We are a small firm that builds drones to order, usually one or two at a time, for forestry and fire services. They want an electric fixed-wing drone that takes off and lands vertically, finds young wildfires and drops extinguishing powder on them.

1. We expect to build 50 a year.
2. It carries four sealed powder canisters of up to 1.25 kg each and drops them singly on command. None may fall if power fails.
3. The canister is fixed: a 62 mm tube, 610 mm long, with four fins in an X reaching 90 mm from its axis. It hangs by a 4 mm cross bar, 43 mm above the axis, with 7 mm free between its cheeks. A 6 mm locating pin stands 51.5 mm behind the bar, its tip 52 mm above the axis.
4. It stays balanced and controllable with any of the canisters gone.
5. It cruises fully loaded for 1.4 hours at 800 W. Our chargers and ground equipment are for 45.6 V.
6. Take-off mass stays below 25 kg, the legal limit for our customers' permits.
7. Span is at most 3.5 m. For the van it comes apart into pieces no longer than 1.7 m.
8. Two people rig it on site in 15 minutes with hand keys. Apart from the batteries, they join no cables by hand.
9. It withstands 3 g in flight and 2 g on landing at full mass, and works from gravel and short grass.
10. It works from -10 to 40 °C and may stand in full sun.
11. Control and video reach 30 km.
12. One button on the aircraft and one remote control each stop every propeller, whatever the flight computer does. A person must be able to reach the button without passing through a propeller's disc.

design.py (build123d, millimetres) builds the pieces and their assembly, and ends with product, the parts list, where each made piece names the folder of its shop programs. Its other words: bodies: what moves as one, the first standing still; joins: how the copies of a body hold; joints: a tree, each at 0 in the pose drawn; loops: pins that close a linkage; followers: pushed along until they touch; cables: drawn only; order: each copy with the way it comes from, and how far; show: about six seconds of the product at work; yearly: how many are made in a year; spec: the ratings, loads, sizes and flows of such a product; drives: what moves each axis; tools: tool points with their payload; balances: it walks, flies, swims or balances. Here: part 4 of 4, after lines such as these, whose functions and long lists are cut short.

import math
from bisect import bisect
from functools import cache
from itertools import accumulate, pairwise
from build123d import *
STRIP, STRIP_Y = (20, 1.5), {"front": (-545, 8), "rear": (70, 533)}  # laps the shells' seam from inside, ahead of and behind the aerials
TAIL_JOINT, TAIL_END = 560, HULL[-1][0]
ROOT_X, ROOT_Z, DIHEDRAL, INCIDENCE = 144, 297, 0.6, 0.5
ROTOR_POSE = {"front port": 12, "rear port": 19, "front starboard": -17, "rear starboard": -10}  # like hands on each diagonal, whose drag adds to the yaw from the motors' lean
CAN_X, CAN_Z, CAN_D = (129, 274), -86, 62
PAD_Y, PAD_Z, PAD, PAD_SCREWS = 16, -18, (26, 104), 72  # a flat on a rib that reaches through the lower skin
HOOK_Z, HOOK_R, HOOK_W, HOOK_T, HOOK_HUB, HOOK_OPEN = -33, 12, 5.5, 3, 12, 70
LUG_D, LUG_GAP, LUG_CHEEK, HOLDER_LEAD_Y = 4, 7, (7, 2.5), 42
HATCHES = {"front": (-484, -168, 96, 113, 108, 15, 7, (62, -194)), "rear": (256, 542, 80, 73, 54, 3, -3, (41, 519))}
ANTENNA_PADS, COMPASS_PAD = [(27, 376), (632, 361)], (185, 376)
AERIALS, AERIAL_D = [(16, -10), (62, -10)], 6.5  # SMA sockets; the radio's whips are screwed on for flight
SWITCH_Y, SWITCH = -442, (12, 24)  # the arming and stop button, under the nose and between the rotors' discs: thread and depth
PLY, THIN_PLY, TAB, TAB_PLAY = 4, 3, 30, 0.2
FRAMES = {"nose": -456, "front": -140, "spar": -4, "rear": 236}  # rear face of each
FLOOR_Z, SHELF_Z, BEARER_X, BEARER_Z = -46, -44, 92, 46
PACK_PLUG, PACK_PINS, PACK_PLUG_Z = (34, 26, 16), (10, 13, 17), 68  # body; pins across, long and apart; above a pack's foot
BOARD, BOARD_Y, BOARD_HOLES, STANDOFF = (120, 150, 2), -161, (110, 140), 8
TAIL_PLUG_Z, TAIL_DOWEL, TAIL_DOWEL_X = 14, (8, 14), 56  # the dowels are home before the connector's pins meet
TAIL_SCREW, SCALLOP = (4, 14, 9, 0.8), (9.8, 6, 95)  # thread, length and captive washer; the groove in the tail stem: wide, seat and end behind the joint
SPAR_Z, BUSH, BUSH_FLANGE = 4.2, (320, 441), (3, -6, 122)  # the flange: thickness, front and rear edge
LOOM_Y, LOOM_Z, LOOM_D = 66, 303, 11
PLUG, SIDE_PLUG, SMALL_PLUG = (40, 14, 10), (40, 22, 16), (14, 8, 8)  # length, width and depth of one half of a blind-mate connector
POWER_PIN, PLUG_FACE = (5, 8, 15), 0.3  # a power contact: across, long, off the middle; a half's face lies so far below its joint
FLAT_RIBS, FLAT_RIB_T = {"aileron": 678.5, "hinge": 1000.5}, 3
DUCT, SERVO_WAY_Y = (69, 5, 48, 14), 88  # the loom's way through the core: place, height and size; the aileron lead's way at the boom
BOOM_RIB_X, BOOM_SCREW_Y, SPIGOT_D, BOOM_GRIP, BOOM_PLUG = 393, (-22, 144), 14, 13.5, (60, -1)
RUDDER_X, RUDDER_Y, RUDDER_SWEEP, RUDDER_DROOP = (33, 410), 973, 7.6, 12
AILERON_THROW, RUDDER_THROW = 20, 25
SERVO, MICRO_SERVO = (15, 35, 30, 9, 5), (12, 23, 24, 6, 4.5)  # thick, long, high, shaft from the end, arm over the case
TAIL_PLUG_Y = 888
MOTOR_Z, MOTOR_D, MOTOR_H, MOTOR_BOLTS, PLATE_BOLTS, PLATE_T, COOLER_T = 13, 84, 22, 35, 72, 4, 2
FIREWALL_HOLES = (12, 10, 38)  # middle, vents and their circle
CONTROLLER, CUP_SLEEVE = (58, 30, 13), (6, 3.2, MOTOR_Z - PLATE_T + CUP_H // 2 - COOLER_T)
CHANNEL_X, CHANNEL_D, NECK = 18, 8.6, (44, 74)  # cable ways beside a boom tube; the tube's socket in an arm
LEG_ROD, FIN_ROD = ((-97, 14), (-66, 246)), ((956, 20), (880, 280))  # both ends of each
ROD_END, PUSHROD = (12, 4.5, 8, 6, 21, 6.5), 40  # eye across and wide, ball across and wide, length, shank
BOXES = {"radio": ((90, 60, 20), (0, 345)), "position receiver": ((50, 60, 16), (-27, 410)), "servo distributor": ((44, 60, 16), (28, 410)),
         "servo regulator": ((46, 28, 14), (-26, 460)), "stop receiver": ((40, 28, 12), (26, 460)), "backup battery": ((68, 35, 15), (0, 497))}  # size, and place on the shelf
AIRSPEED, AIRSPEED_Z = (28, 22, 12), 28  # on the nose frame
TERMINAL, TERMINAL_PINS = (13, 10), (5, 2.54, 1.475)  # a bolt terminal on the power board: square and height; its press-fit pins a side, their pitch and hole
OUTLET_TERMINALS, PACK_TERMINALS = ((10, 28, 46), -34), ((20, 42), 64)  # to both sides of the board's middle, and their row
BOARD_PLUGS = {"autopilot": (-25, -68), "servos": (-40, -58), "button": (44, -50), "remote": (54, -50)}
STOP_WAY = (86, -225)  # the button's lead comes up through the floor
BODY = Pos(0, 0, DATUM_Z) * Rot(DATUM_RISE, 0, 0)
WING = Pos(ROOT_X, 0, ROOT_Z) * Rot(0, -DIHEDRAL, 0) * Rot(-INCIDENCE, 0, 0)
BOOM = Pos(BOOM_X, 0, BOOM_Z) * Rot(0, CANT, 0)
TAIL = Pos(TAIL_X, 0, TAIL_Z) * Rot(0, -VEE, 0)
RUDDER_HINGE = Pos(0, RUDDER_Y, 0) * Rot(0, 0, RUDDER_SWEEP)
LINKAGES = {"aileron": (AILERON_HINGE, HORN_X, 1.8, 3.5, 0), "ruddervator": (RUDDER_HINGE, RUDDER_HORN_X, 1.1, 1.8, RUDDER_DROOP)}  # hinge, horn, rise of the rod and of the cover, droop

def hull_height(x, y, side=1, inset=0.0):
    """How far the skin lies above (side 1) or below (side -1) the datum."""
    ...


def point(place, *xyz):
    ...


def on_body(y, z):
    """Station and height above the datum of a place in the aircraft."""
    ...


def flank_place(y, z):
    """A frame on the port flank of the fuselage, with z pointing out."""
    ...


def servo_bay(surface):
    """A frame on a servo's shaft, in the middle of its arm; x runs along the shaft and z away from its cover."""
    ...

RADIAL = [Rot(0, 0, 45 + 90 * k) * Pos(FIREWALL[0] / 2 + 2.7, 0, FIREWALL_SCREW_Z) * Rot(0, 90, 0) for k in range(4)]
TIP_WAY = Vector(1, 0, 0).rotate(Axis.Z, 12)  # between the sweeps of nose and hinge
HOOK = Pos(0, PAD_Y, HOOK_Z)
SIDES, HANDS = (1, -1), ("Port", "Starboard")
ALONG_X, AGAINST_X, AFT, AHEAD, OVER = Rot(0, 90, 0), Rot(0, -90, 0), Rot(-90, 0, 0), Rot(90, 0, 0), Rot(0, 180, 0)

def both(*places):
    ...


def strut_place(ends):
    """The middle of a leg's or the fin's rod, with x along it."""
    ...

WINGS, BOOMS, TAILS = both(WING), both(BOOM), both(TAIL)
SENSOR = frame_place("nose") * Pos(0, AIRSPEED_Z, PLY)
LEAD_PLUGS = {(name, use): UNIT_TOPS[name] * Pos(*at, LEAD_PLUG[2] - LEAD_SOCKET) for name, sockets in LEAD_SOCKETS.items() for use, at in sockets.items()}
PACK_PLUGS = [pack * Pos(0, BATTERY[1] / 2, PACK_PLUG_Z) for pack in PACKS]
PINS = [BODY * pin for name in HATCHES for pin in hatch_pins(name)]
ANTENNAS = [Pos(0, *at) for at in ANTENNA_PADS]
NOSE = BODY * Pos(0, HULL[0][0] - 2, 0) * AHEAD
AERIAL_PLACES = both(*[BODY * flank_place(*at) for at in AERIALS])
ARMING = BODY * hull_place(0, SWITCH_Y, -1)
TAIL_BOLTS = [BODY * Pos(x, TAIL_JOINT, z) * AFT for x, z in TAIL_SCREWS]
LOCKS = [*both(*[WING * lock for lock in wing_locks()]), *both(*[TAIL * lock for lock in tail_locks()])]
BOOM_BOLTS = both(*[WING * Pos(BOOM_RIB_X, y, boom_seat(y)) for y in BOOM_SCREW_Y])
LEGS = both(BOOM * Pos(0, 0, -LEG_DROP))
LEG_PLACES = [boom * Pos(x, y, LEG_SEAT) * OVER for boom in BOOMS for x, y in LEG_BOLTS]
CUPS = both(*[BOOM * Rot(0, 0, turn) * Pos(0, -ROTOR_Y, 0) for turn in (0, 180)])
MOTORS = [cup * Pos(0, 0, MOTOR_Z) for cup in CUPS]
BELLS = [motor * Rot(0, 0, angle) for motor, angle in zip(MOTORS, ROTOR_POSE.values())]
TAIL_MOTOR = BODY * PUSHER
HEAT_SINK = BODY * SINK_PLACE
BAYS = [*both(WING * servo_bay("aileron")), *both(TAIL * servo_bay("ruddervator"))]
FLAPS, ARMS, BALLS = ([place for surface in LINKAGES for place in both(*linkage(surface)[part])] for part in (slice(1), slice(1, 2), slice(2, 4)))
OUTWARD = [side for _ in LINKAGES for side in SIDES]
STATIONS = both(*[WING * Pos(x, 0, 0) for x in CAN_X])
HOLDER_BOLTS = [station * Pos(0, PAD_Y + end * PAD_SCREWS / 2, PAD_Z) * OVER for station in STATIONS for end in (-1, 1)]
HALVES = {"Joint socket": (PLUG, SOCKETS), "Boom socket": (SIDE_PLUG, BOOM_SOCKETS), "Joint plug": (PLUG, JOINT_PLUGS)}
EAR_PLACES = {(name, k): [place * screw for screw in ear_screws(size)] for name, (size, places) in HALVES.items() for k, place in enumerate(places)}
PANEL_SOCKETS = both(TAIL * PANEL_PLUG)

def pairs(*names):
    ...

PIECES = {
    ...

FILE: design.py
    **{name: {"bought": size} for name, size in {
        "Hatch insert": "INSERT M3x6", "Tray insert": "INSERT M3x6", "Lock insert": "INSERT M4x8", "Leg insert": "INSERT M4x8", "Holder insert": "INSERT M4x8",
        "Antenna insert": "INSERT M6x10", "Boom insert": "INSERT M6x10", "Tray screw": "ISO7380 M3x12", "Board screw": "ISO7380 M3x6", "Leg screw": "ISO7380 M4x12",
        "Cup screw": "ISO7380 M3x30", "Motor screw": "ISO4762 M4x8", "Propeller screw": "ISO4762 M3x14", "Firewall screw": "ISO7380 M3x8", "Pusher washer": "ISO7089 M8",
        "Pusher nut": "ISO7040 M8", "Cover screw": "TAPPING 2.2x9.5", "Servo screw": "TAPPING 2.2x9.5", "Pushrod": f"ROD M3x{PUSHROD}", "Jam nut": "ISO4032 M3",
        "Link screw": "ISO4762 M3x14", "Link nut": "ISO10511 M3", "Holder screw": "ISO7380 M4x10", "Hook pin": "ISO2338 4x12", "Crank pin": "ISO2338 3x10",
        "Arm dowel": "ISO2338 4x10", "Keeper insert": "INSERT M3x3", "Sink insert": "INSERT M3x6", "Sink screw": "ISO7380 M3x8", "Connector screw": "TAPPING 2.2x6.5"}.items()},
}


# ---------------------------------------------------------------- order of assembly and joins
# Bonds are epoxy. Sleeves and spars are bonded with the joiner and both wings in place, and seams are filled and painted after bonding
# A wing's spars and hinge rod are bonded at one rib each and slide in the others, so the skins grow and shrink freely with the temperature.
# A ruddervator's hinge rod is bonded at the panel's root only, and slides in the tip.
# Screws in metal go in with thread lock, and thumb screws with a reusable locking compound

JOINS, PLACE = [], Pos()
UP, DOWN, OUT, IN, BACK, FRONT = (0, 0, 1), (0, 0, -1), (1, 0, 0), (-1, 0, 0), (0, 1, 0), (0, -1, 0)


def copy(name, k=0):
    return f"{name}-{k + 1}"


def copies(name, k, each):
    """The k-th set of so many copies."""
    return [copy(name, k * each + n) for n in range(each)]


def way(place, xyz, side=1):
    return [round(v, 5) for v in Vector(point(place, side * xyz[0], *xyz[1:])) - place.position]


def at(place, *xyz):
    return [round(v, 3) for v in point(place, *xyz or (0, 0, 0))]


def put(names, place=None, xyz=UP, travel=20, side=1, on=(), join="glue"):
    """A step of the order. The copies come from that direction of the place, and are joined to those named in on."""
    names = [names] if isinstance(names, str) else names
    JOINS.extend([name, other, join] for name in names for other in on)
    return {"put": names, **({"from": way(place, xyz, side), "travel": travel} if place else {})}


def led(name, *moves):
    """A step with several moves along the fuselage's axes, from the copy's place outward."""
    return {"put": [name], "path": [way(BODY, move) for move in moves]}


def bond(name, *others):
    JOINS.extend([name, other, "glue"] for other in others)


def group(name, *steps):
    return {"group": name, "steps": list(steps)}


def inserts(name, first, places, host):
    return [put(copy(name, first + k), place, UP, 14, on=[host], join="press") for k, place in enumerate(places)]


def screws(name, first, places, travel=16):
    return [put(copy(name, first + k), place, UP, travel) for k, place in enumerate(places)]


def connector(name, k):
    """A connector half, and the two screws in its ears."""
    places = EAR_PLACES[name, k]
    return [put(copy(name, k), HALVES[name][1][k], UP, 36), put(copies("Connector screw", list(EAR_PLACES).index((name, k)), 2), places[0], UP, 24)]


def fuselage_steps():
    lower, upper, floor, shelf, tail = "Lower shell-1", "Upper shell-1", "Battery floor-1", "Radio shelf-1", "Tail frame-1"
    nose, front, spar, rear = (copy(f"{name.title()} frame") for name in FRAMES)
    bearers, fairings, dampers = copies("Bearer", 0, 2), [copy(name) for name in pairs("root fairing")], copies("Autopilot damper", 0, 4)
    rims, strips = [copy(f"{name.title()} hatch rim") for name in HATCHES], [copy(f"{name.title()} seam strip", k) for name in STRIP_Y for k in (0, 1)]
    bond(lower, upper, floor, nose, front, spar, rear, tail)
    bond(upper, "Nose cap-1", front, spar, rear, tail, *strips)
    bond(floor, front)
    return [
        put(lower), put("Nose cap-1", BODY, UP, 50, on=[lower]), put(strips, BODY, UP, 30, on=[lower]),
        put("Arming switch-1", ARMING, UP, 30), put("Switch nut-1", ARMING, DOWN, 25),
        group("floor", put(floor), put(copies("Nut block", 0, 2), BODY, DOWN, on=[floor]),
              *[put(copy("Tray insert", k), BODY, DOWN, 14, on=[copy("Nut block", k)], join="press") for k in (0, 1)], put(nose, BODY, FRONT, on=[floor]),
              put("Airspeed sensor-1", BODY, FRONT, on=[nose])),
        put("@floor", BODY, UP, 120), led(front, (0, 6, 0), (0, 0, 130)),
        group("frames", put(spar), put(bearers, BODY, BACK, on=[spar]), put(rear, BODY, BACK, on=bearers), put(shelf, BODY, BACK, on=[rear]),
              put(tail, BODY, BACK, 30, on=[shelf]), *inserts("Lock insert", 8, TAIL_BOLTS, tail)),
        put("@frames", BODY, UP, 260),
        *[step for k, place in enumerate(AERIAL_PLACES) for step in (put(copy("Aerial socket", k), place), put(copy("Aerial nut", k), place, DOWN, 12))],
        group("deck", put(upper), put(rims, BODY, DOWN, 160, on=[upper]),
              *[step for k, rim in enumerate(rims) for step in inserts("Hatch insert", 2 * k, [pin * OVER for pin in PINS[2 * k:][:2]], rim)]),
        put("@deck", BODY, UP, 160), *[put(copy(f"{name.title()} hatch seal"), BODY, UP, 150, on=[rim]) for name, rim in zip(HATCHES, rims)],
        put(["Main sleeve-1", "Rear sleeve-1"], PLACE, OUT, 300, on=bearers),
        *[put(name, PLACE, OUT, 80, side, on=[upper, "Main sleeve-1", "Rear sleeve-1"]) for name, side in zip(fairings, SIDES)],
        *[step for k, name in enumerate(fairings) for step in inserts("Lock insert", 2 * k, LOCKS[2 * k:][:2], name)],
        *[step for k in range(3) for step in connector("Joint socket", k)],
        put("Pitot probe-1", BODY, FRONT, 30, on=["Nose cap-1"]),
        put(["Antenna pad-1", "Compass pad-1"], PLACE, on=[upper]), *inserts("Antenna insert", 0, ANTENNAS[:1], "Antenna pad-1"),
        put("Antenna-1", PLACE), put("Compass-1", PLACE, on=["Compass pad-1"]),
        put([*dampers, *[copy(name.capitalize()) for name in BOXES if name != "backup battery"]], BODY, UP, 200, on=[shelf]),
        put("Autopilot-1", BODY, UP, 200, on=dampers), led("Backup battery-1", (0, 0, 40), (0, -40, 0), (0, 0, 160)),
        {**put("Backup strap-1", on=["Backup battery-1", shelf], join="tie"), "in_place": "threaded"},
        *[put(copy("Lead plug", k), place, UP, 8, on=[copy(name.capitalize())], join="press") for k, ((name, _), place) in enumerate(LEAD_PLUGS.items())],
        # the packs' leads are bolted to the board on the bench; all its other terminals and plugs lie under the front hatch
        group("tray", put("Avionics tray-1"), put(copies("Standoff", 0, 4), BODY), put(copies("Board screw", 0, 4), BODY, DOWN),
              put("Power board-1", BODY), put(copies("Board screw", 1, 4), BODY)),
        led("@tray", (0, -8, 0), (0, 0, 5), (0, -200, 0), (0, 0, 220)),
        put(copies("Tray screw", 0, 2), BODY),
    ]


def servo_steps(k):
    """Servo k on its cover, and its pushrod."""
    bay, side = BAYS[k], OUTWARD[k]
    eyes, balls = copies("Rod end eye", k, 2), copies("Rod end ball", k, 2)
    return [
        group(f"servo {k + 1}", put(copy(f"{HANDS[k % 2]} servo cover", k // 2)), put([copy("Servo case", k), copy("Servo arm", k)], bay, UP, 40),
              put(copies("Servo screw", k, 2), bay, OUT, 12, side)),
        put(f"@servo {k + 1}", bay, DOWN, 30), put(copies("Cover screw", k, 4), bay, DOWN),
        group(f"pushrod {k + 1}", put(copy("Pushrod", k)), *[step for n in (0, 1) for step in (put(copy("Jam nut", 2 * k + n), BALLS[2 * k + n], FRONT),
                                                                                             put([eyes[n], balls[n]], BALLS[2 * k + n], FRONT))]),
        put(f"@pushrod {k + 1}", bay, OUT, 12, side), put(copies("Link screw", k, 2), bay, OUT, 16, side), put(copies("Link nut", k, 2), bay, IN, 8, side),
    ]


def wing_steps(k):
    wing, side, own = WINGS[k], SIDES[k], lambda name: copy(f"{HANDS[k]} {name}")
    inner, rear, outer, tip, web, rod = (copy(name, k) for name in ("Inner spar", "Rear spar", "Outer spar", "Tip spar", "Rear web", "Aileron hinge rod"))
    ribs = [own(name) for name in ("root rib", "inner holder rib", "outer holder rib", "boom rib")]
    flat, liner, skins = [copy(f"{name.title()} rib", k) for name in FLAT_RIBS], own("nose liner"), [own("lower skin"), own("upper skin")]
    bond(ribs[3], inner)
    return group(
        f"{HANDS[k]} wing", put(inner), *[put(rib, PLACE, OUT, 460, side) for rib in ribs], put(rear, PLACE, IN, 460, side, on=ribs[3:]),
        put(own("spar bush"), PLACE, OUT, 130, side, on=[inner, rear]), put(outer, wing, OUT, 130, side, on=[own("spar bush")]),
        group(f"web {k + 1}", put(web), put(flat[1], wing, FRONT, 30, on=[web]), put(flat[0], wing, IN, 10, side, on=[web])), put(f"@web {k + 1}", wing, OUT, 340, side),
        put(tip, wing, OUT, 90, side, on=[outer]),
        *[step for n in (0, 1) for step in inserts("Holder insert", 4 * k + 2 * n, HOLDER_BOLTS[4 * k + 2 * n:][:2], ribs[1 + n])],
        put(skins[0], wing, DOWN, 40, on=[*ribs, *flat, web]), put(liner, wing, UP, 40, on=skins[:1]), put(own("servo frame"), wing, UP, 40, on=skins[:1]),
        put(skins[1], wing, UP, 40, on=[*ribs, *flat, web, liner, skins[0]]), {**put(own("wing core"), on=skins), "in_place": "poured"},
        *connector("Joint plug", k), *connector("Boom socket", k),
        put(own("inner aileron"), wing, BACK, 30), put(own("outer aileron"), wing, OUT, 330, side, on=[own("inner aileron")]),
        put(rod, wing, OUT, 660, side, on=flat[:1]), put(own("winglet"), wing, OUT, 30, side, on=skins), *servo_steps(k))


def boom_steps(k):
    boom, pylon, tube, leg = BOOMS[k], copy(f"{HANDS[k]} pylon"), copy("Boom tube", k), copy("Leg", k)
    steps = [put(tube), put(pylon, boom, BACK, 680, on=[tube]), *connector("Joint plug", 3 + k),
             *inserts("Boom insert", 2 * k, BOOM_BOLTS[2 * k:][:2], pylon), *inserts("Leg insert", 4 * k, LEG_PLACES[4 * k:][:4], pylon)]
    for n in (2 * k, 2 * k + 1):
        parts = [*[copy(f"Lift motor {part}", n) for part in ("foot", "stator", "magnet ring", "bell")], *copies("Lift motor bearing", n, 2)]
        steps += [put(copies("Arm dowel", n, 2), CUPS[n], FRONT, 12, on=[pylon]),
                  put(copy("Boom arm", n), CUPS[n], FRONT, 290, on=[tube, pylon]), put(copies("Cup sleeve", n, 4), boom, UP, 34, on=[copy("Boom arm", n)]),
                  group(f"motor {n + 1}", put(copy("Motor plate", n)), put(parts, boom), put(copies("Motor screw", n, 4), boom, DOWN)), put(f"@motor {n + 1}", boom),
                  group(f"controller {n + 1}", put(copy("Cooling plate", n)), put(copy("Motor controller", n), boom, on=[copy("Cooling plate", n)])),  # thermal adhesive
                  put(f"@controller {n + 1}", boom, DOWN), put(copies("Cup screw", n, 4), boom, DOWN, 34)]
    return group(f"{HANDS[k]} boom", *steps,
                 group(f"leg {k + 1}", put(leg), put(copy("Leg rod", k), LEGS[k] * strut_place(LEG_ROD), OUT, 250, on=[leg]), put(copy("Sole", k), boom, DOWN, on=[leg])),
                 put(f"@leg {k + 1}", boom, DOWN), put(copies("Leg screw", k, 4), boom, DOWN))


def tail_steps():
    stem, cone, fin = "Tail stem-1", "Tail cone-1", strut_place(FIN_ROD)
    parts = [*[copy(f"Pusher motor {part}") for part in ("foot", "stator", "magnet ring", "bell")], *copies("Pusher motor bearing", 0, 2)]
    bond("Fin-1", cone)
    return group(
        "tail", put(stem), *connector("Joint plug", 2), *inserts("Sink insert", 0, [HEAT_SINK] * 4, stem),
        group("sink", put("Heat sink-1"), put("Motor controller-5", HEAT_SINK, DOWN, on=["Heat sink-1"])),  # thermal adhesive
        put("@sink", HEAT_SINK), put(copies("Sink screw", 0, 4), HEAT_SINK),
        *inserts("Antenna insert", 1, ANTENNAS[1:], stem), put("Antenna-2", PLACE), put(cone, BODY, BACK, on=[stem]), *inserts("Lock insert", 4, LOCKS[4:], cone),
        *[put(copy("Panel socket", k), place, on=[cone]) for k, place in enumerate(PANEL_SOCKETS)],
        group("fin", put("Fin-1"), put("Fin rod-1", fin, OUT, 290, on=["Fin-1", cone]), put("Sole-3", PLACE, DOWN, on=["Fin-1"])), put("@fin", fin, IN, 70),
        group("pusher", put("Firewall-1"), put(parts, TAIL_MOTOR), put(copies("Motor screw", 4, 4), TAIL_MOTOR, DOWN)), put("@pusher", TAIL_MOTOR),
        *screws("Firewall screw", 0, [TAIL_MOTOR * place for place in RADIAL], 10))


def panel_steps(k):
    tail, side, panel, tip = TAILS[k], SIDES[k], copy(f"{HANDS[k]} tail panel"), copy(f"{HANDS[k]} tail tip")
    hinge = both(TAIL * RUDDER_HINGE)[k]
    return group(f"{HANDS[k]} panel", put(panel), put([copy("Tail spar", k), copy("Tail pin", k), copy("Panel plug", k)], tail, IN, 160, side, on=[panel]),
                 put(tip, tail, tuple(TIP_WAY), 20, side, on=[panel]), put(copy(f"{HANDS[k]} ruddervator"), hinge, BACK, 90),
                 put(copy("Ruddervator hinge rod", k), hinge, IN, 440, side, on=[panel]), *servo_steps(2 + k))


def holder_steps(k):
    station, hook = STATIONS[k], copy("Hook", k)
    return [group(f"holder {k + 1}", put(copy("Holder", k)), put(copies("Saddle foam", k, 2), station, DOWN, 40, on=[copy("Holder", k)])),
            put(f"@holder {k + 1}", station, DOWN), put(copies("Holder screw", k, 2), station, DOWN, 70), put(hook, station, DOWN, 70),
            # in use the hook stays on its pin, and the servo opens it for loading
            {**put(BODIES[f"canister {k + 1}"], station, DOWN, 80), "aside": {hook: way(station, (0, 12, 0))}}, put(copy("Hook pin", k), station, OUT, 45),
            group(f"hook servo {k + 1}", put([copy("Hook servo case", k), copy("Hook servo disc", k)]),
                  put(copy("Crank pin", k), station, IN, 8, on=[copy("Hook servo disc", k)])),  # retaining compound
            put(f"@hook servo {k + 1}", station, OUT, 45), put(copies("Servo screw", 4 + k, 2), station, OUT, 30)]


def hatch_steps(name):
    y0, *_, bow, _, _ = HATCHES[name]
    nose = at(BODY, 0, y0 - bow, hull_height(0, y0 - bow))
    hatch, first = copy(f"{name.title()} hatch"), 2 * list(HATCHES).index(name)
    return [group(f"{name} hatch", put(hatch), *inserts("Keeper insert", first, PINS[first:][:2], hatch)),
            {**led(f"@{name} hatch", (0, 8, 8), (0, 0, 80)), "turn": {"at": nose, "axis": list(OUT), "angle": 0.5}}]


# ---------------------------------------------------------------- bodies, joints and drives

SURFACES = [f"{hand.lower()} {surface}" for surface in LINKAGES for hand in HANDS]
PROPELLERS = [copy(f"{name.capitalize()} propeller") for name in ROTOR_POSE]
BODIES, JOINTS, LOOPS, DRIVES, FOLLOWERS = {"airframe": ["Lower shell-1"]}, [], [], [], []


def hinge(name, place, axis, members, on="airframe", **more):
    BODIES[name] = members
    JOINTS.append({"name": name, "type": "hinge", "on": on, "moves": name, "at": at(place), "axis": way(place, axis), **more})


def drive(joint, fixed, moving, rated, peak, speed):
    DRIVES.append({"joint": joint, "by": [fixed, moving], "rated": rated, "peak": peak, "speed": speed})


for k, name in enumerate(ROTOR_POSE):
    hinge(f"{name} rotor", MOTORS[k], UP, [copy("Lift motor bell", k), copy("Lift motor magnet ring", k), PROPELLERS[k], copy("Propeller clamp", k), *copies("Propeller screw", k, 4)])
    drive(f"{name} rotor", copy("Lift motor stator", k), copy("Lift motor magnet ring", k), 2, 3.5, 42000)
hinge("pusher", TAIL_MOTOR, DOWN, ["Pusher motor bell-1", "Pusher motor magnet ring-1", "Pusher propeller-1", "Pusher washer-1", "Pusher nut-1"])
drive("pusher", "Pusher motor stator-1", "Pusher motor magnet ring-1", 2, 3.2, 42000)
for k, name in enumerate(SURFACES):
    bolted = [[copy(part, 2 * k + n) for part in ("Rod end ball", "Link screw", "Link nut")] for n in (0, 1)]
    flap = [copy(f"{HANDS[k % 2]} {part}") for part in (("inner aileron", "outer aileron") if k < 2 else ("ruddervator",))]
    throw = [-AILERON_THROW, AILERON_THROW] if k < 2 else [RUDDER_DROOP - RUDDER_THROW, RUDDER_DROOP + RUDDER_THROW]
    hinge(name, FLAPS[k], OUT, [*flap, *bolted[1]], range=throw)
    hinge(f"{name} servo", ARMS[k], OUT, [copy("Servo arm", k), *bolted[0]], range=throw)
    hinge(f"{name} pushrod", BALLS[2 * k], OUT, [copy("Pushrod", k), *copies("Rod end eye", k, 2), *copies("Jam nut", k, 2)], f"{name} servo")
    LOOPS.append({"between": [f"{name} pushrod", name], "at": at(BALLS[2 * k + 1]), "axis": way(BALLS[2 * k], OUT)})
    drive(f"{name} servo", copy("Servo case", k), copy("Servo arm", k), 1.5, 2.5, 400)
for k, station in enumerate(STATIONS):
    hook_name, can = f"hook {k + 1}", f"canister {k + 1}"
    hinge(hook_name, station * HOOK, OUT, [copy("Hook", k), copy("Hook servo disc", k), copy("Crank pin", k)], range=[0, HOOK_OPEN])
    drive(hook_name, copy("Hook servo case", k), copy("Hook servo disc", k), 0.3, 0.6, 500)
    BODIES[can] = [copy(f"Canister {part}", k) for part in ("body", "nose", "tail")]
    JOINTS.append({"name": can, "type": "slide", "on": "airframe", "moves": can, "at": at(station, 0, PAD_Y, CAN_Z), "axis": way(station, DOWN), "range": [0, 120],
                   "comes_out": True})
    FOLLOWERS.append({"joint": can, "between": [copy("Canister body", k), copy("Hook", k)], "toward": 1})  # it hangs on its hook, and falls when that opens

ORDER = [
    *fuselage_steps(),
    tail_steps(), put("@tail", BODY, BACK), *screws("Tail screw", 0, TAIL_BOLTS, SCALLOP[2]),
    *[step for k in (0, 1) for step in (panel_steps(k), put(f"@{HANDS[k]} panel", TAILS[k], OUT, 70, SIDES[k]))],
    put("Wing joiner-1", PLACE, OUT, 620),
    *[step for k in (0, 1) for step in (wing_steps(k), put(f"@{HANDS[k]} wing", PLACE, OUT, 330, SIDES[k]))],
    *screws("Lock screw", 0, LOCKS),
    *[step for k in (0, 1) for step in (boom_steps(k), put(f"@{HANDS[k]} boom", WINGS[k], DOWN, 60), put(copies("Boom screw", k, 2), WINGS[k], UP, 26))],
    *[step for k in range(4) for step in holder_steps(k)],
    group("pack", put("Battery-1"), put("Pack spacer-1", BODY, IN, on=["Battery-1"])), put("@pack", BODY, UP, 220), put("Battery-2", BODY, UP, 220),
    {**put(copies("Battery strap", 0, 2), on=[*copies("Battery", 0, 2), "Battery floor-1"], join="tie"), "in_place": "threaded"},
    *[led(copy("Pack plug", k), (0, 15, 0), (0, 0, 40), (0, -50, 0), (0, 0, 120)) for k in (0, 1)],
    *[step for name in HATCHES for step in hatch_steps(name)], *screws("Hatch pin", 0, PINS),
    *[step for k, bell in enumerate(BELLS) for step in (put(PROPELLERS[k], bell), put(copy("Propeller clamp", k), bell), put(copies("Propeller screw", k, 4), bell))],
    *[put(copy(f"Pusher {part}"), TAIL_MOTOR, UP, 30) for part in ("propeller", "washer", "nut")],
]
JOINS.extend([copy("Pack plug", k), copy("Battery", k), "press"] for k in (0, 1))  # sprung contacts that a hand pulls out


# ---------------------------------------------------------------- cables
# 45.6 V: 90 A in the hover, 160 A in the transition, 350 A with all five motors at their peak of 70 A. Both packs lie in series on the power
#   board (6 AWG, plugs for 400 A peak, bolt terminals for 250 A), through three 100 A fuses side by side and the sensor of current and voltage.
#   Each wing has a 125 A fuse, 8 AWG to its boom and 10 AWG on to both lift controllers (80 A each); the tail has an 80 A fuse and 10 AWG to the
#   pusher's controller (80 A). Each controller has three phases to its motor, reads the rotor's position from them and brakes it through them.
#   It holds their current to the motor's 70 A, whatever the throttle and the packs' charge.
# Stop: the board's transistors switch the return of all five controllers, whose signal inputs are isolated. They conduct only while a 12 V loop is
#   closed through the button under the nose and the stop receiver's relay; the autopilot has no part in it. The button is latched on first, and
#   the drives are made live from the remote control once everyone stands clear. The packs' anti-spark plugs are the isolator.
# 7.4 V, 15 A, from the servo regulator (5 A fuse, ahead of the stop and the branch fuses) or else from the backup battery, to the distributor.
#   Even when full, the backup battery stays below the regulator's voltage, so it gives nothing until the regulator fails.
#   It has a 3 A fuse for each of the four wing and tail servos (2 A), the four hook servos (1 A), the radio and the stop receiver (22 AWG).
# 5 V, 3 A, from the converter on the board (2 A fuse, also ahead of the stop), and 2 A from the distributor as the autopilot's second supply:
#   autopilot, compass, satellite receiver and airspeed sensor.

CABLES = []
POLES = {1: "red rubber", -1: "black rubber"}


def route(place, *points, side=1):
    """Points of a place on the port side, or their mirror images."""
    return [Vector(side * x, y, z) for x, y, z in (point(place, *p) for p in points)]


def cable(d, finish, *routes, aside=0.0):
    points = [p for part in routes for p in part]
    legs = [(b - a).normalized() / (b - a).length for a, b in pairwise(points)]
    heads = [(a + b).normalized() for a, b in pairwise([legs[0], *legs, legs[-1]])]
    points = [p + h.cross(Vector(1, -2, 2)).normalized() * aside for p, h in zip(points, heads)]
    CABLES.append({"d": d, "finish": finish, "through": [["airframe", [round(v, 2) for v in p], [round(v, 3) for v in h]] for p, h in zip(points, heads)]})


def three_core(*routes):
    """Ground, supply and signal, side by side."""
    for lane, colour in zip((-1, 0, 1), ("brown", "red", "yellow")):
        cable(1.3, f"{colour} plastic", *routes, aside=1.3 * lane)


def on_board(x, y, *heights):
    """Points so high over the power board, in the fuselage's frame."""
    return [(x, BOARD_Y + y, FLOOR_Z + THIN_PLY + STANDOFF + BOARD[2] + high) for high in heights]


def unit_face(name, dx, dy, high=0.5):
    """A point on a unit of the radio shelf; dx and dy are shares of its half sizes."""
    (wide, long, tall), (x, y) = BOXES[name]
    return x + dx * wide / 2, y + dy * long / 2, SHELF_Z + high * tall


def plugged(name, use):
    """A lead as it leaves its plug on a unit."""
    return route(LEAD_PLUGS[name, use], (0, 0, 0), (0, 0, 4))


def jumper(a, b):
    """A lead that arches from one unit's plug to another's."""
    start, end = plugged(*a), plugged(*b)
    cable(3, "grey rubber", start, [(start[1] + end[1]) / 2 + Vector(0, 0, 20)], end[::-1])


def wing_cables(side):
    body, wing, boom = ((lambda *points, place=place: route(place, *points, side=side)) for place in (BODY, WING, BOOM))
    x, (y, z), deep, level, aside = BOOM_RIB_X, BOOM_PLUG, PLUG[2], LOOM_Z - ROOT_Z, POWER_PIN[2]
    (_, far, near), row = OUTLET_TERMINALS
    inlet, over = (x - SIDE_PLUG[0] / 2, z + 9), 36 + 5 * side
    ways = {1: [*on_board(near, row, 0, 18), (64, -176, 2), (72, -140, 20), (64, -40, 38), (56, 20, 44), (64, 48, 60)],  # to the front and the rear contact
            -1: [*on_board(-far, row, 0, 18), (-16, -182, over - 14), (12, -150, over), (36, -60, 44), (38, 30, 46), (52, 78, 62)]}
    for pole in POLES:
        finish, contact = POLES[-pole * side], LOOM_Y - pole * aside
        terminal = PACK_TERMINALS[0][pole > 0], PACK_TERMINALS[1]
        cable(8, finish, route(PACK_PLUGS[0], *[(pole * PACK_PINS[2] / 2, PACK_PLUG[1] + out, 0) for out in (0, 6)], side=side),
              body((terminal[0] + 6, -150, 20), *on_board(*terminal, TERMINAL[1] + 10, 0)))
        cable(6.5, finish, body(*ways[pole], (BEARER_X - 6, *on_body(contact, LOOM_Z))), wing((-30, contact, level), (-deep, contact, level)))
        cable(6.5, finish, wing((deep, contact, level), (deep + 12, contact, level), (CAN_X[0], LOOM_Y - 10 * pole, 5), (CAN_X[1], y - 7 * pole, 5),
                                *[(inlet[0] - out, y - 7 * pole, inlet[1]) for out in (12, 0)]))
    cable(4, "grey rubber", plugged("servo distributor", HANDS[side < 0].lower()),
          body((46, 350, 0), (56, FRAMES["rear"], 6), (46, 130, 30), (52, 78, 48), (BEARER_X - 6, *on_body(LOOM_Y, LOOM_Z))), wing((-30, LOOM_Y, level), (-deep, LOOM_Y, level)))
    cable(3, "grey rubber", wing((deep, LOOM_Y, level), (CAN_X[0], LOOM_Y, 5), (CAN_X[1], y, 5), *[(inlet[0] - out, y, inlet[1]) for out in (12, 0)]))
    three_core(wing((deep, LOOM_Y + 7, level), (CAN_X[0], LOOM_Y + 6, 9.5), (CAN_X[1], SERVO_WAY_Y - 8, 6), *[(at, SERVO_WAY_Y, SPAR_Z) for at in (x - 30, x)]),
               route(WING * servo_bay("aileron"), (-55, -11.5, 1), (-SERVO[2] - SERVO[4], -12, 1), side=side))
    for n, station in enumerate(CAN_X):
        holder, back = STATIONS[n + 1 - side], PAD_Y + MICRO_SERVO[1] - MICRO_SERVO[3]
        three_core(wing((deep, LOOM_Y - 4 - 4 * n, level + 3), *[(CAN_X[0], LOOM_Y - 5, 8.5)] * n, (station - 22, 49, 7), (station - 5, 47, 3),
                        (station, HOLDER_LEAD_Y, -6), (station, HOLDER_LEAD_Y, PAD_Z - 4)),
                   route(holder, (7, HOLDER_LEAD_Y + 2, HOOK_Z + 6), (22, HOLDER_LEAD_Y + 2, HOOK_Z + 4), (27, back + 4, HOOK_Z + 4), (27, back, HOOK_Z + 4)))
    for end, cup in zip((-1, 1), CUPS[1 - side:]):
        for lane, d, finish, high, start in ((1, 5.5, POLES[1], -1.2, aside), (-1, 5.5, POLES[-1], -1.2, aside), (1, 1.4, "brown plastic", 2.6, 8)):
            own = -end * side * lane
            cable(d, finish, wing((x + start * lane, y + 2.8 * end, z - deep), (x + (start + 0.5) * lane, y + 3 * end, z - deep - 3)),
                  boom(*[(lane * CHANNEL_X, y + end * along, high) for along in (22, 34)]),
                  route(cup, *[(own * CHANNEL_X, NECK[0] + along, high) for along in (8, 2)], (own * 15, 29, high - 3), (own * 13, CONTROLLER[1] / 2, high - 4)))
        for phase in (-4, 0, 4):
            cable(3.5, "black rubber", route(cup, (phase, -CONTROLLER[1] / 2, -8), (phase, -16, -8), (phase, -26, 2), (phase, -26, MOTOR_Z)))
    for y, z in AERIALS:
        lane = y / 10
        cable(2, "black plastic", route(BODY * flank_place(y, z), (0, 0, -9), (0, 0, -14), side=side),
              body((106 - lane, y + 30, z), (104 - lane, FRAMES["rear"], z), (80, 300, -28), unit_face("radio", 1.3, -lane / 8), unit_face("radio", 1, -lane / 8)))
    three_core(body((5, TAIL_JOINT + deep, TAIL_PLUG_Z), (8, 700, 22), (14, 850, 22)),
               route(TAIL, (-24, TAIL_PLUG_Y, 0), (-SMALL_PLUG[2], TAIL_PLUG_Y, 0), side=side))
    three_core(route(TAIL, (SMALL_PLUG[2], TAIL_PLUG_Y, 0), (25, TAIL_PLUG_Y, 0), side=side),
               route(TAIL * servo_bay("ruddervator"), (-55, -12, 1), (-SERVO[2] - SERVO[4], -12, 1), side=side))

def fuselage_cables():
    body, aside, row = (lambda *points: route(BODY, *points)), POWER_PIN[2], OUTLET_TERMINALS[1]
    front, rear = TAIL_JOINT - PLUG[2], TAIL_JOINT + PLUG[2]
    controller = lambda x, end: route(HEAT_SINK, *[(x, end * (CONTROLLER[0] / 2 + out), -high) for out, high in ((0, 9), (6, 9.5))])  # its front (1) or rear end
    along = lambda x, z: [(x, FRAMES["front"], z), (0.8 * x, 0, z), (0.8 * x, FRAMES["rear"], z)]  # through the frames' windows
    for pole, finish in POLES.items():
        x, y = BOARD_PLUGS["servos"]
        cable(5.5, finish, body(*on_board(-pole * OUTLET_TERMINALS[0][0], row, 0, 18), (-5 * pole, -170, 4), (-4 * pole, -80, 10), (-40 - 3 * pole, 60, 14),
                                (-62 - 3 * pole, FRAMES["rear"], 22), (-64 - 3 * pole, 420, 14), (-20 - aside * pole, front - 45, TAIL_PLUG_Z),
                                (-aside * pole, front - 8, TAIL_PLUG_Z), (-aside * pole, front, TAIL_PLUG_Z)))
        cable(5.5, finish, body(*[(-aside * pole, rear + out, TAIL_PLUG_Z) for out in (0, 10)]), controller(-8 * pole, 1)[::-1])
        cable(2, finish, body(*on_board(x - 2.5 * pole, y, 0, 14), (-66 - pole, -200, -12), *along(-82 - pole, -10), (-62 - pole, 425, -14),
                              *[unit_face("servo regulator", -0.6 - pole / 10, -0.5, high) for high in (1.6, 1)]))
        cable(3, "clear", route(NOSE, (1.5 * pole, 0, -24), (1.5 * pole, 0, -30)), route(SENSOR, *[(7, 2 * pole, AIRSPEED[2] + out) for out in (10, 0)]))
    for x, finish in zip((1, 0, -1), ("red rubber", "yellow rubber", "black rubber")):
        hole = (FIREWALL_HOLES[2] / 2 * x, FIREWALL_HOLES[2] / 2 * (x == 0))
        cable(3.5, finish, controller(5 * x, -1), body((4 * x, 790, 0), (4 * x, 870, 20), (4 * x, 960, 10)), route(TAIL_MOTOR, (*hole, -25), (*hole, 0)))
    cable(1.4, "brown plastic", body(*[(0, rear + out, TAIL_PLUG_Z - 4) for out in (0, 10)]), controller(0, 1)[::-1])
    cable(3, "grey rubber", body(*on_board(*BOARD_PLUGS["autopilot"], 0, 14), (-58, -215, -6), *along(-76, -5), (-42, 268, 0)), plugged("autopilot", "power")[::-1])
    cable(2.5, "grey rubber", plugged("airspeed sensor", "data"), body((-40, -486, 40), (-70, FRAMES["nose"], 50), (-90, -410, 44), (-90, -240, 20), *along(-72, 2), (-30, 268, 4)),
          plugged("autopilot", "airspeed")[::-1])
    cable(3, "grey rubber", body(*on_board(*BOARD_PLUGS["remote"], 0, 14), (70, -195, -10), *along(82, -10), (62, 400, -6), (24, 448, -8)), plugged("stop receiver", "loop")[::-1])
    cable(3, "grey rubber", body(*on_board(*BOARD_PLUGS["button"], 0, 14), (66, -222, -6), (*STOP_WAY, FLOOR_Z + 12), (*STOP_WAY, FLOOR_Z - 10), (60, -300, -68), (12, SWITCH_Y + 26, -58)),
          route(ARMING, (0, 0, -SWITCH[1] - 2), (0, 0, -SWITCH[1])))
    cable(4, "grey rubber", plugged("servo distributor", "tail"), body((22, 450, 12), (6, front - 30, TAIL_PLUG_Z), (6, front, TAIL_PLUG_Z)))
    for name, use in (("servo regulator", "regulator"), ("backup battery", "backup")):
        cable(4, "grey rubber", body(*[unit_face(name, 0.6, -0.7, high) for high in (1, 1.3, 2.3)]), plugged("servo distributor", use)[::-1])
    jumper(("autopilot", "servos"), ("servo distributor", "autopilot"))
    jumper(("autopilot", "radio"), ("radio", "data"))
    jumper(("autopilot", "position"), ("position receiver", "data"))
    jumper(("servo distributor", "radio"), ("radio", "power"))
    jumper(("servo distributor", "stop"), ("stop receiver", "power"))
    cable(3, "grey rubber", route(Pos(0, *COMPASS_PAD), (0, 0, 0), (0, 0, -25)), body((14, FRAMES["rear"], 50)), plugged("autopilot", "compass")[::-1])
    cable(2, "black plastic", route(ANTENNAS[0], (0, 0, -9), (0, 0, -16)),
          body((-8, 70, 108), (-30, FRAMES["rear"], 60), (-30, 380, 5), *[unit_face("position receiver", 0.4, 0, high) for high in (1.5, 1)]))
    cable(2, "black plastic", route(ANTENNAS[1], (0, 0, -9), (0, 0, -22)), body((0, rear + 30, TAIL_PLUG_Z + 6), (0, rear + 8, TAIL_PLUG_Z), (0, rear, TAIL_PLUG_Z)))
    cable(2, "black plastic", body((0, front, TAIL_PLUG_Z), (0, front - 20, TAIL_PLUG_Z), (-16, 450, 6), *[unit_face("position receiver", 0.4, 0.6, high) for high in (1.5, 1)]))


for hand in SIDES:
    wing_cables(hand)
fuselage_cables()


# ---------------------------------------------------------------- product

SPIN = {f"{name} rotor": turn for name, turn in zip(ROTOR_POSE, (-1, 1, 1, -1))}
SERVO_JOINTS, HOOKS = [f"{name} servo" for name in SURFACES], [f"hook {k + 1}" for k in range(4)]


def flying(rotors, pusher, *throws):
    return {**{name: turn * rotors for name, turn in SPIN.items()}, "pusher": pusher, **dict(zip(SERVO_JOINTS, throws))}


product = {
    "name": "VTOL fixed-wing fire-fighting drone",
    "yearly": 50,
    "pieces": PIECES,
    "bodies": BODIES,
    "joins": JOINS,
    "joints": JOINTS,
    "loops": LOOPS,
    "followers": FOLLOWERS,
    "drives": DRIVES,
    "tools": [{"on": copy("Hook", k), "at": at(station * HOOK, 0, 0, -HOOK_R), "payload_kg": 1.25} for k, station in enumerate(STATIONS)],
    "balances": True,
    "cables": CABLES,
    "order": ORDER,
    "show": [
        {"move": flying(1080, 0, 0, 0, RUDDER_DROOP, RUDDER_DROOP), "seconds": 1.2, "steady": True},
        {"move": flying(2160, 1080, AILERON_THROW, -AILERON_THROW, 35, -10), "seconds": 1.2, "steady": True},
        {"move": flying(2880, 2160, -AILERON_THROW, AILERON_THROW, -10, 35), "seconds": 1.2, "steady": True},
        {"move": {**flying(3240, 3240, 0, 0, RUDDER_DROOP, RUDDER_DROOP), **dict.fromkeys(HOOKS[1::2], HOOK_OPEN)}, "seconds": 1.2, "steady": True},
        {"move": {"pusher": 4320, **dict.fromkeys(HOOKS[::2], HOOK_OPEN)}, "seconds": 1.2, "steady": True},
    ],
    "spec": {"size": [3170, None, None], "grams": 25500, "volts": 45.6, "watts": 800, "run_hours": 1.4},  # with leads and full canisters; watts and hours in the cruise; the hover takes 4100 W
}
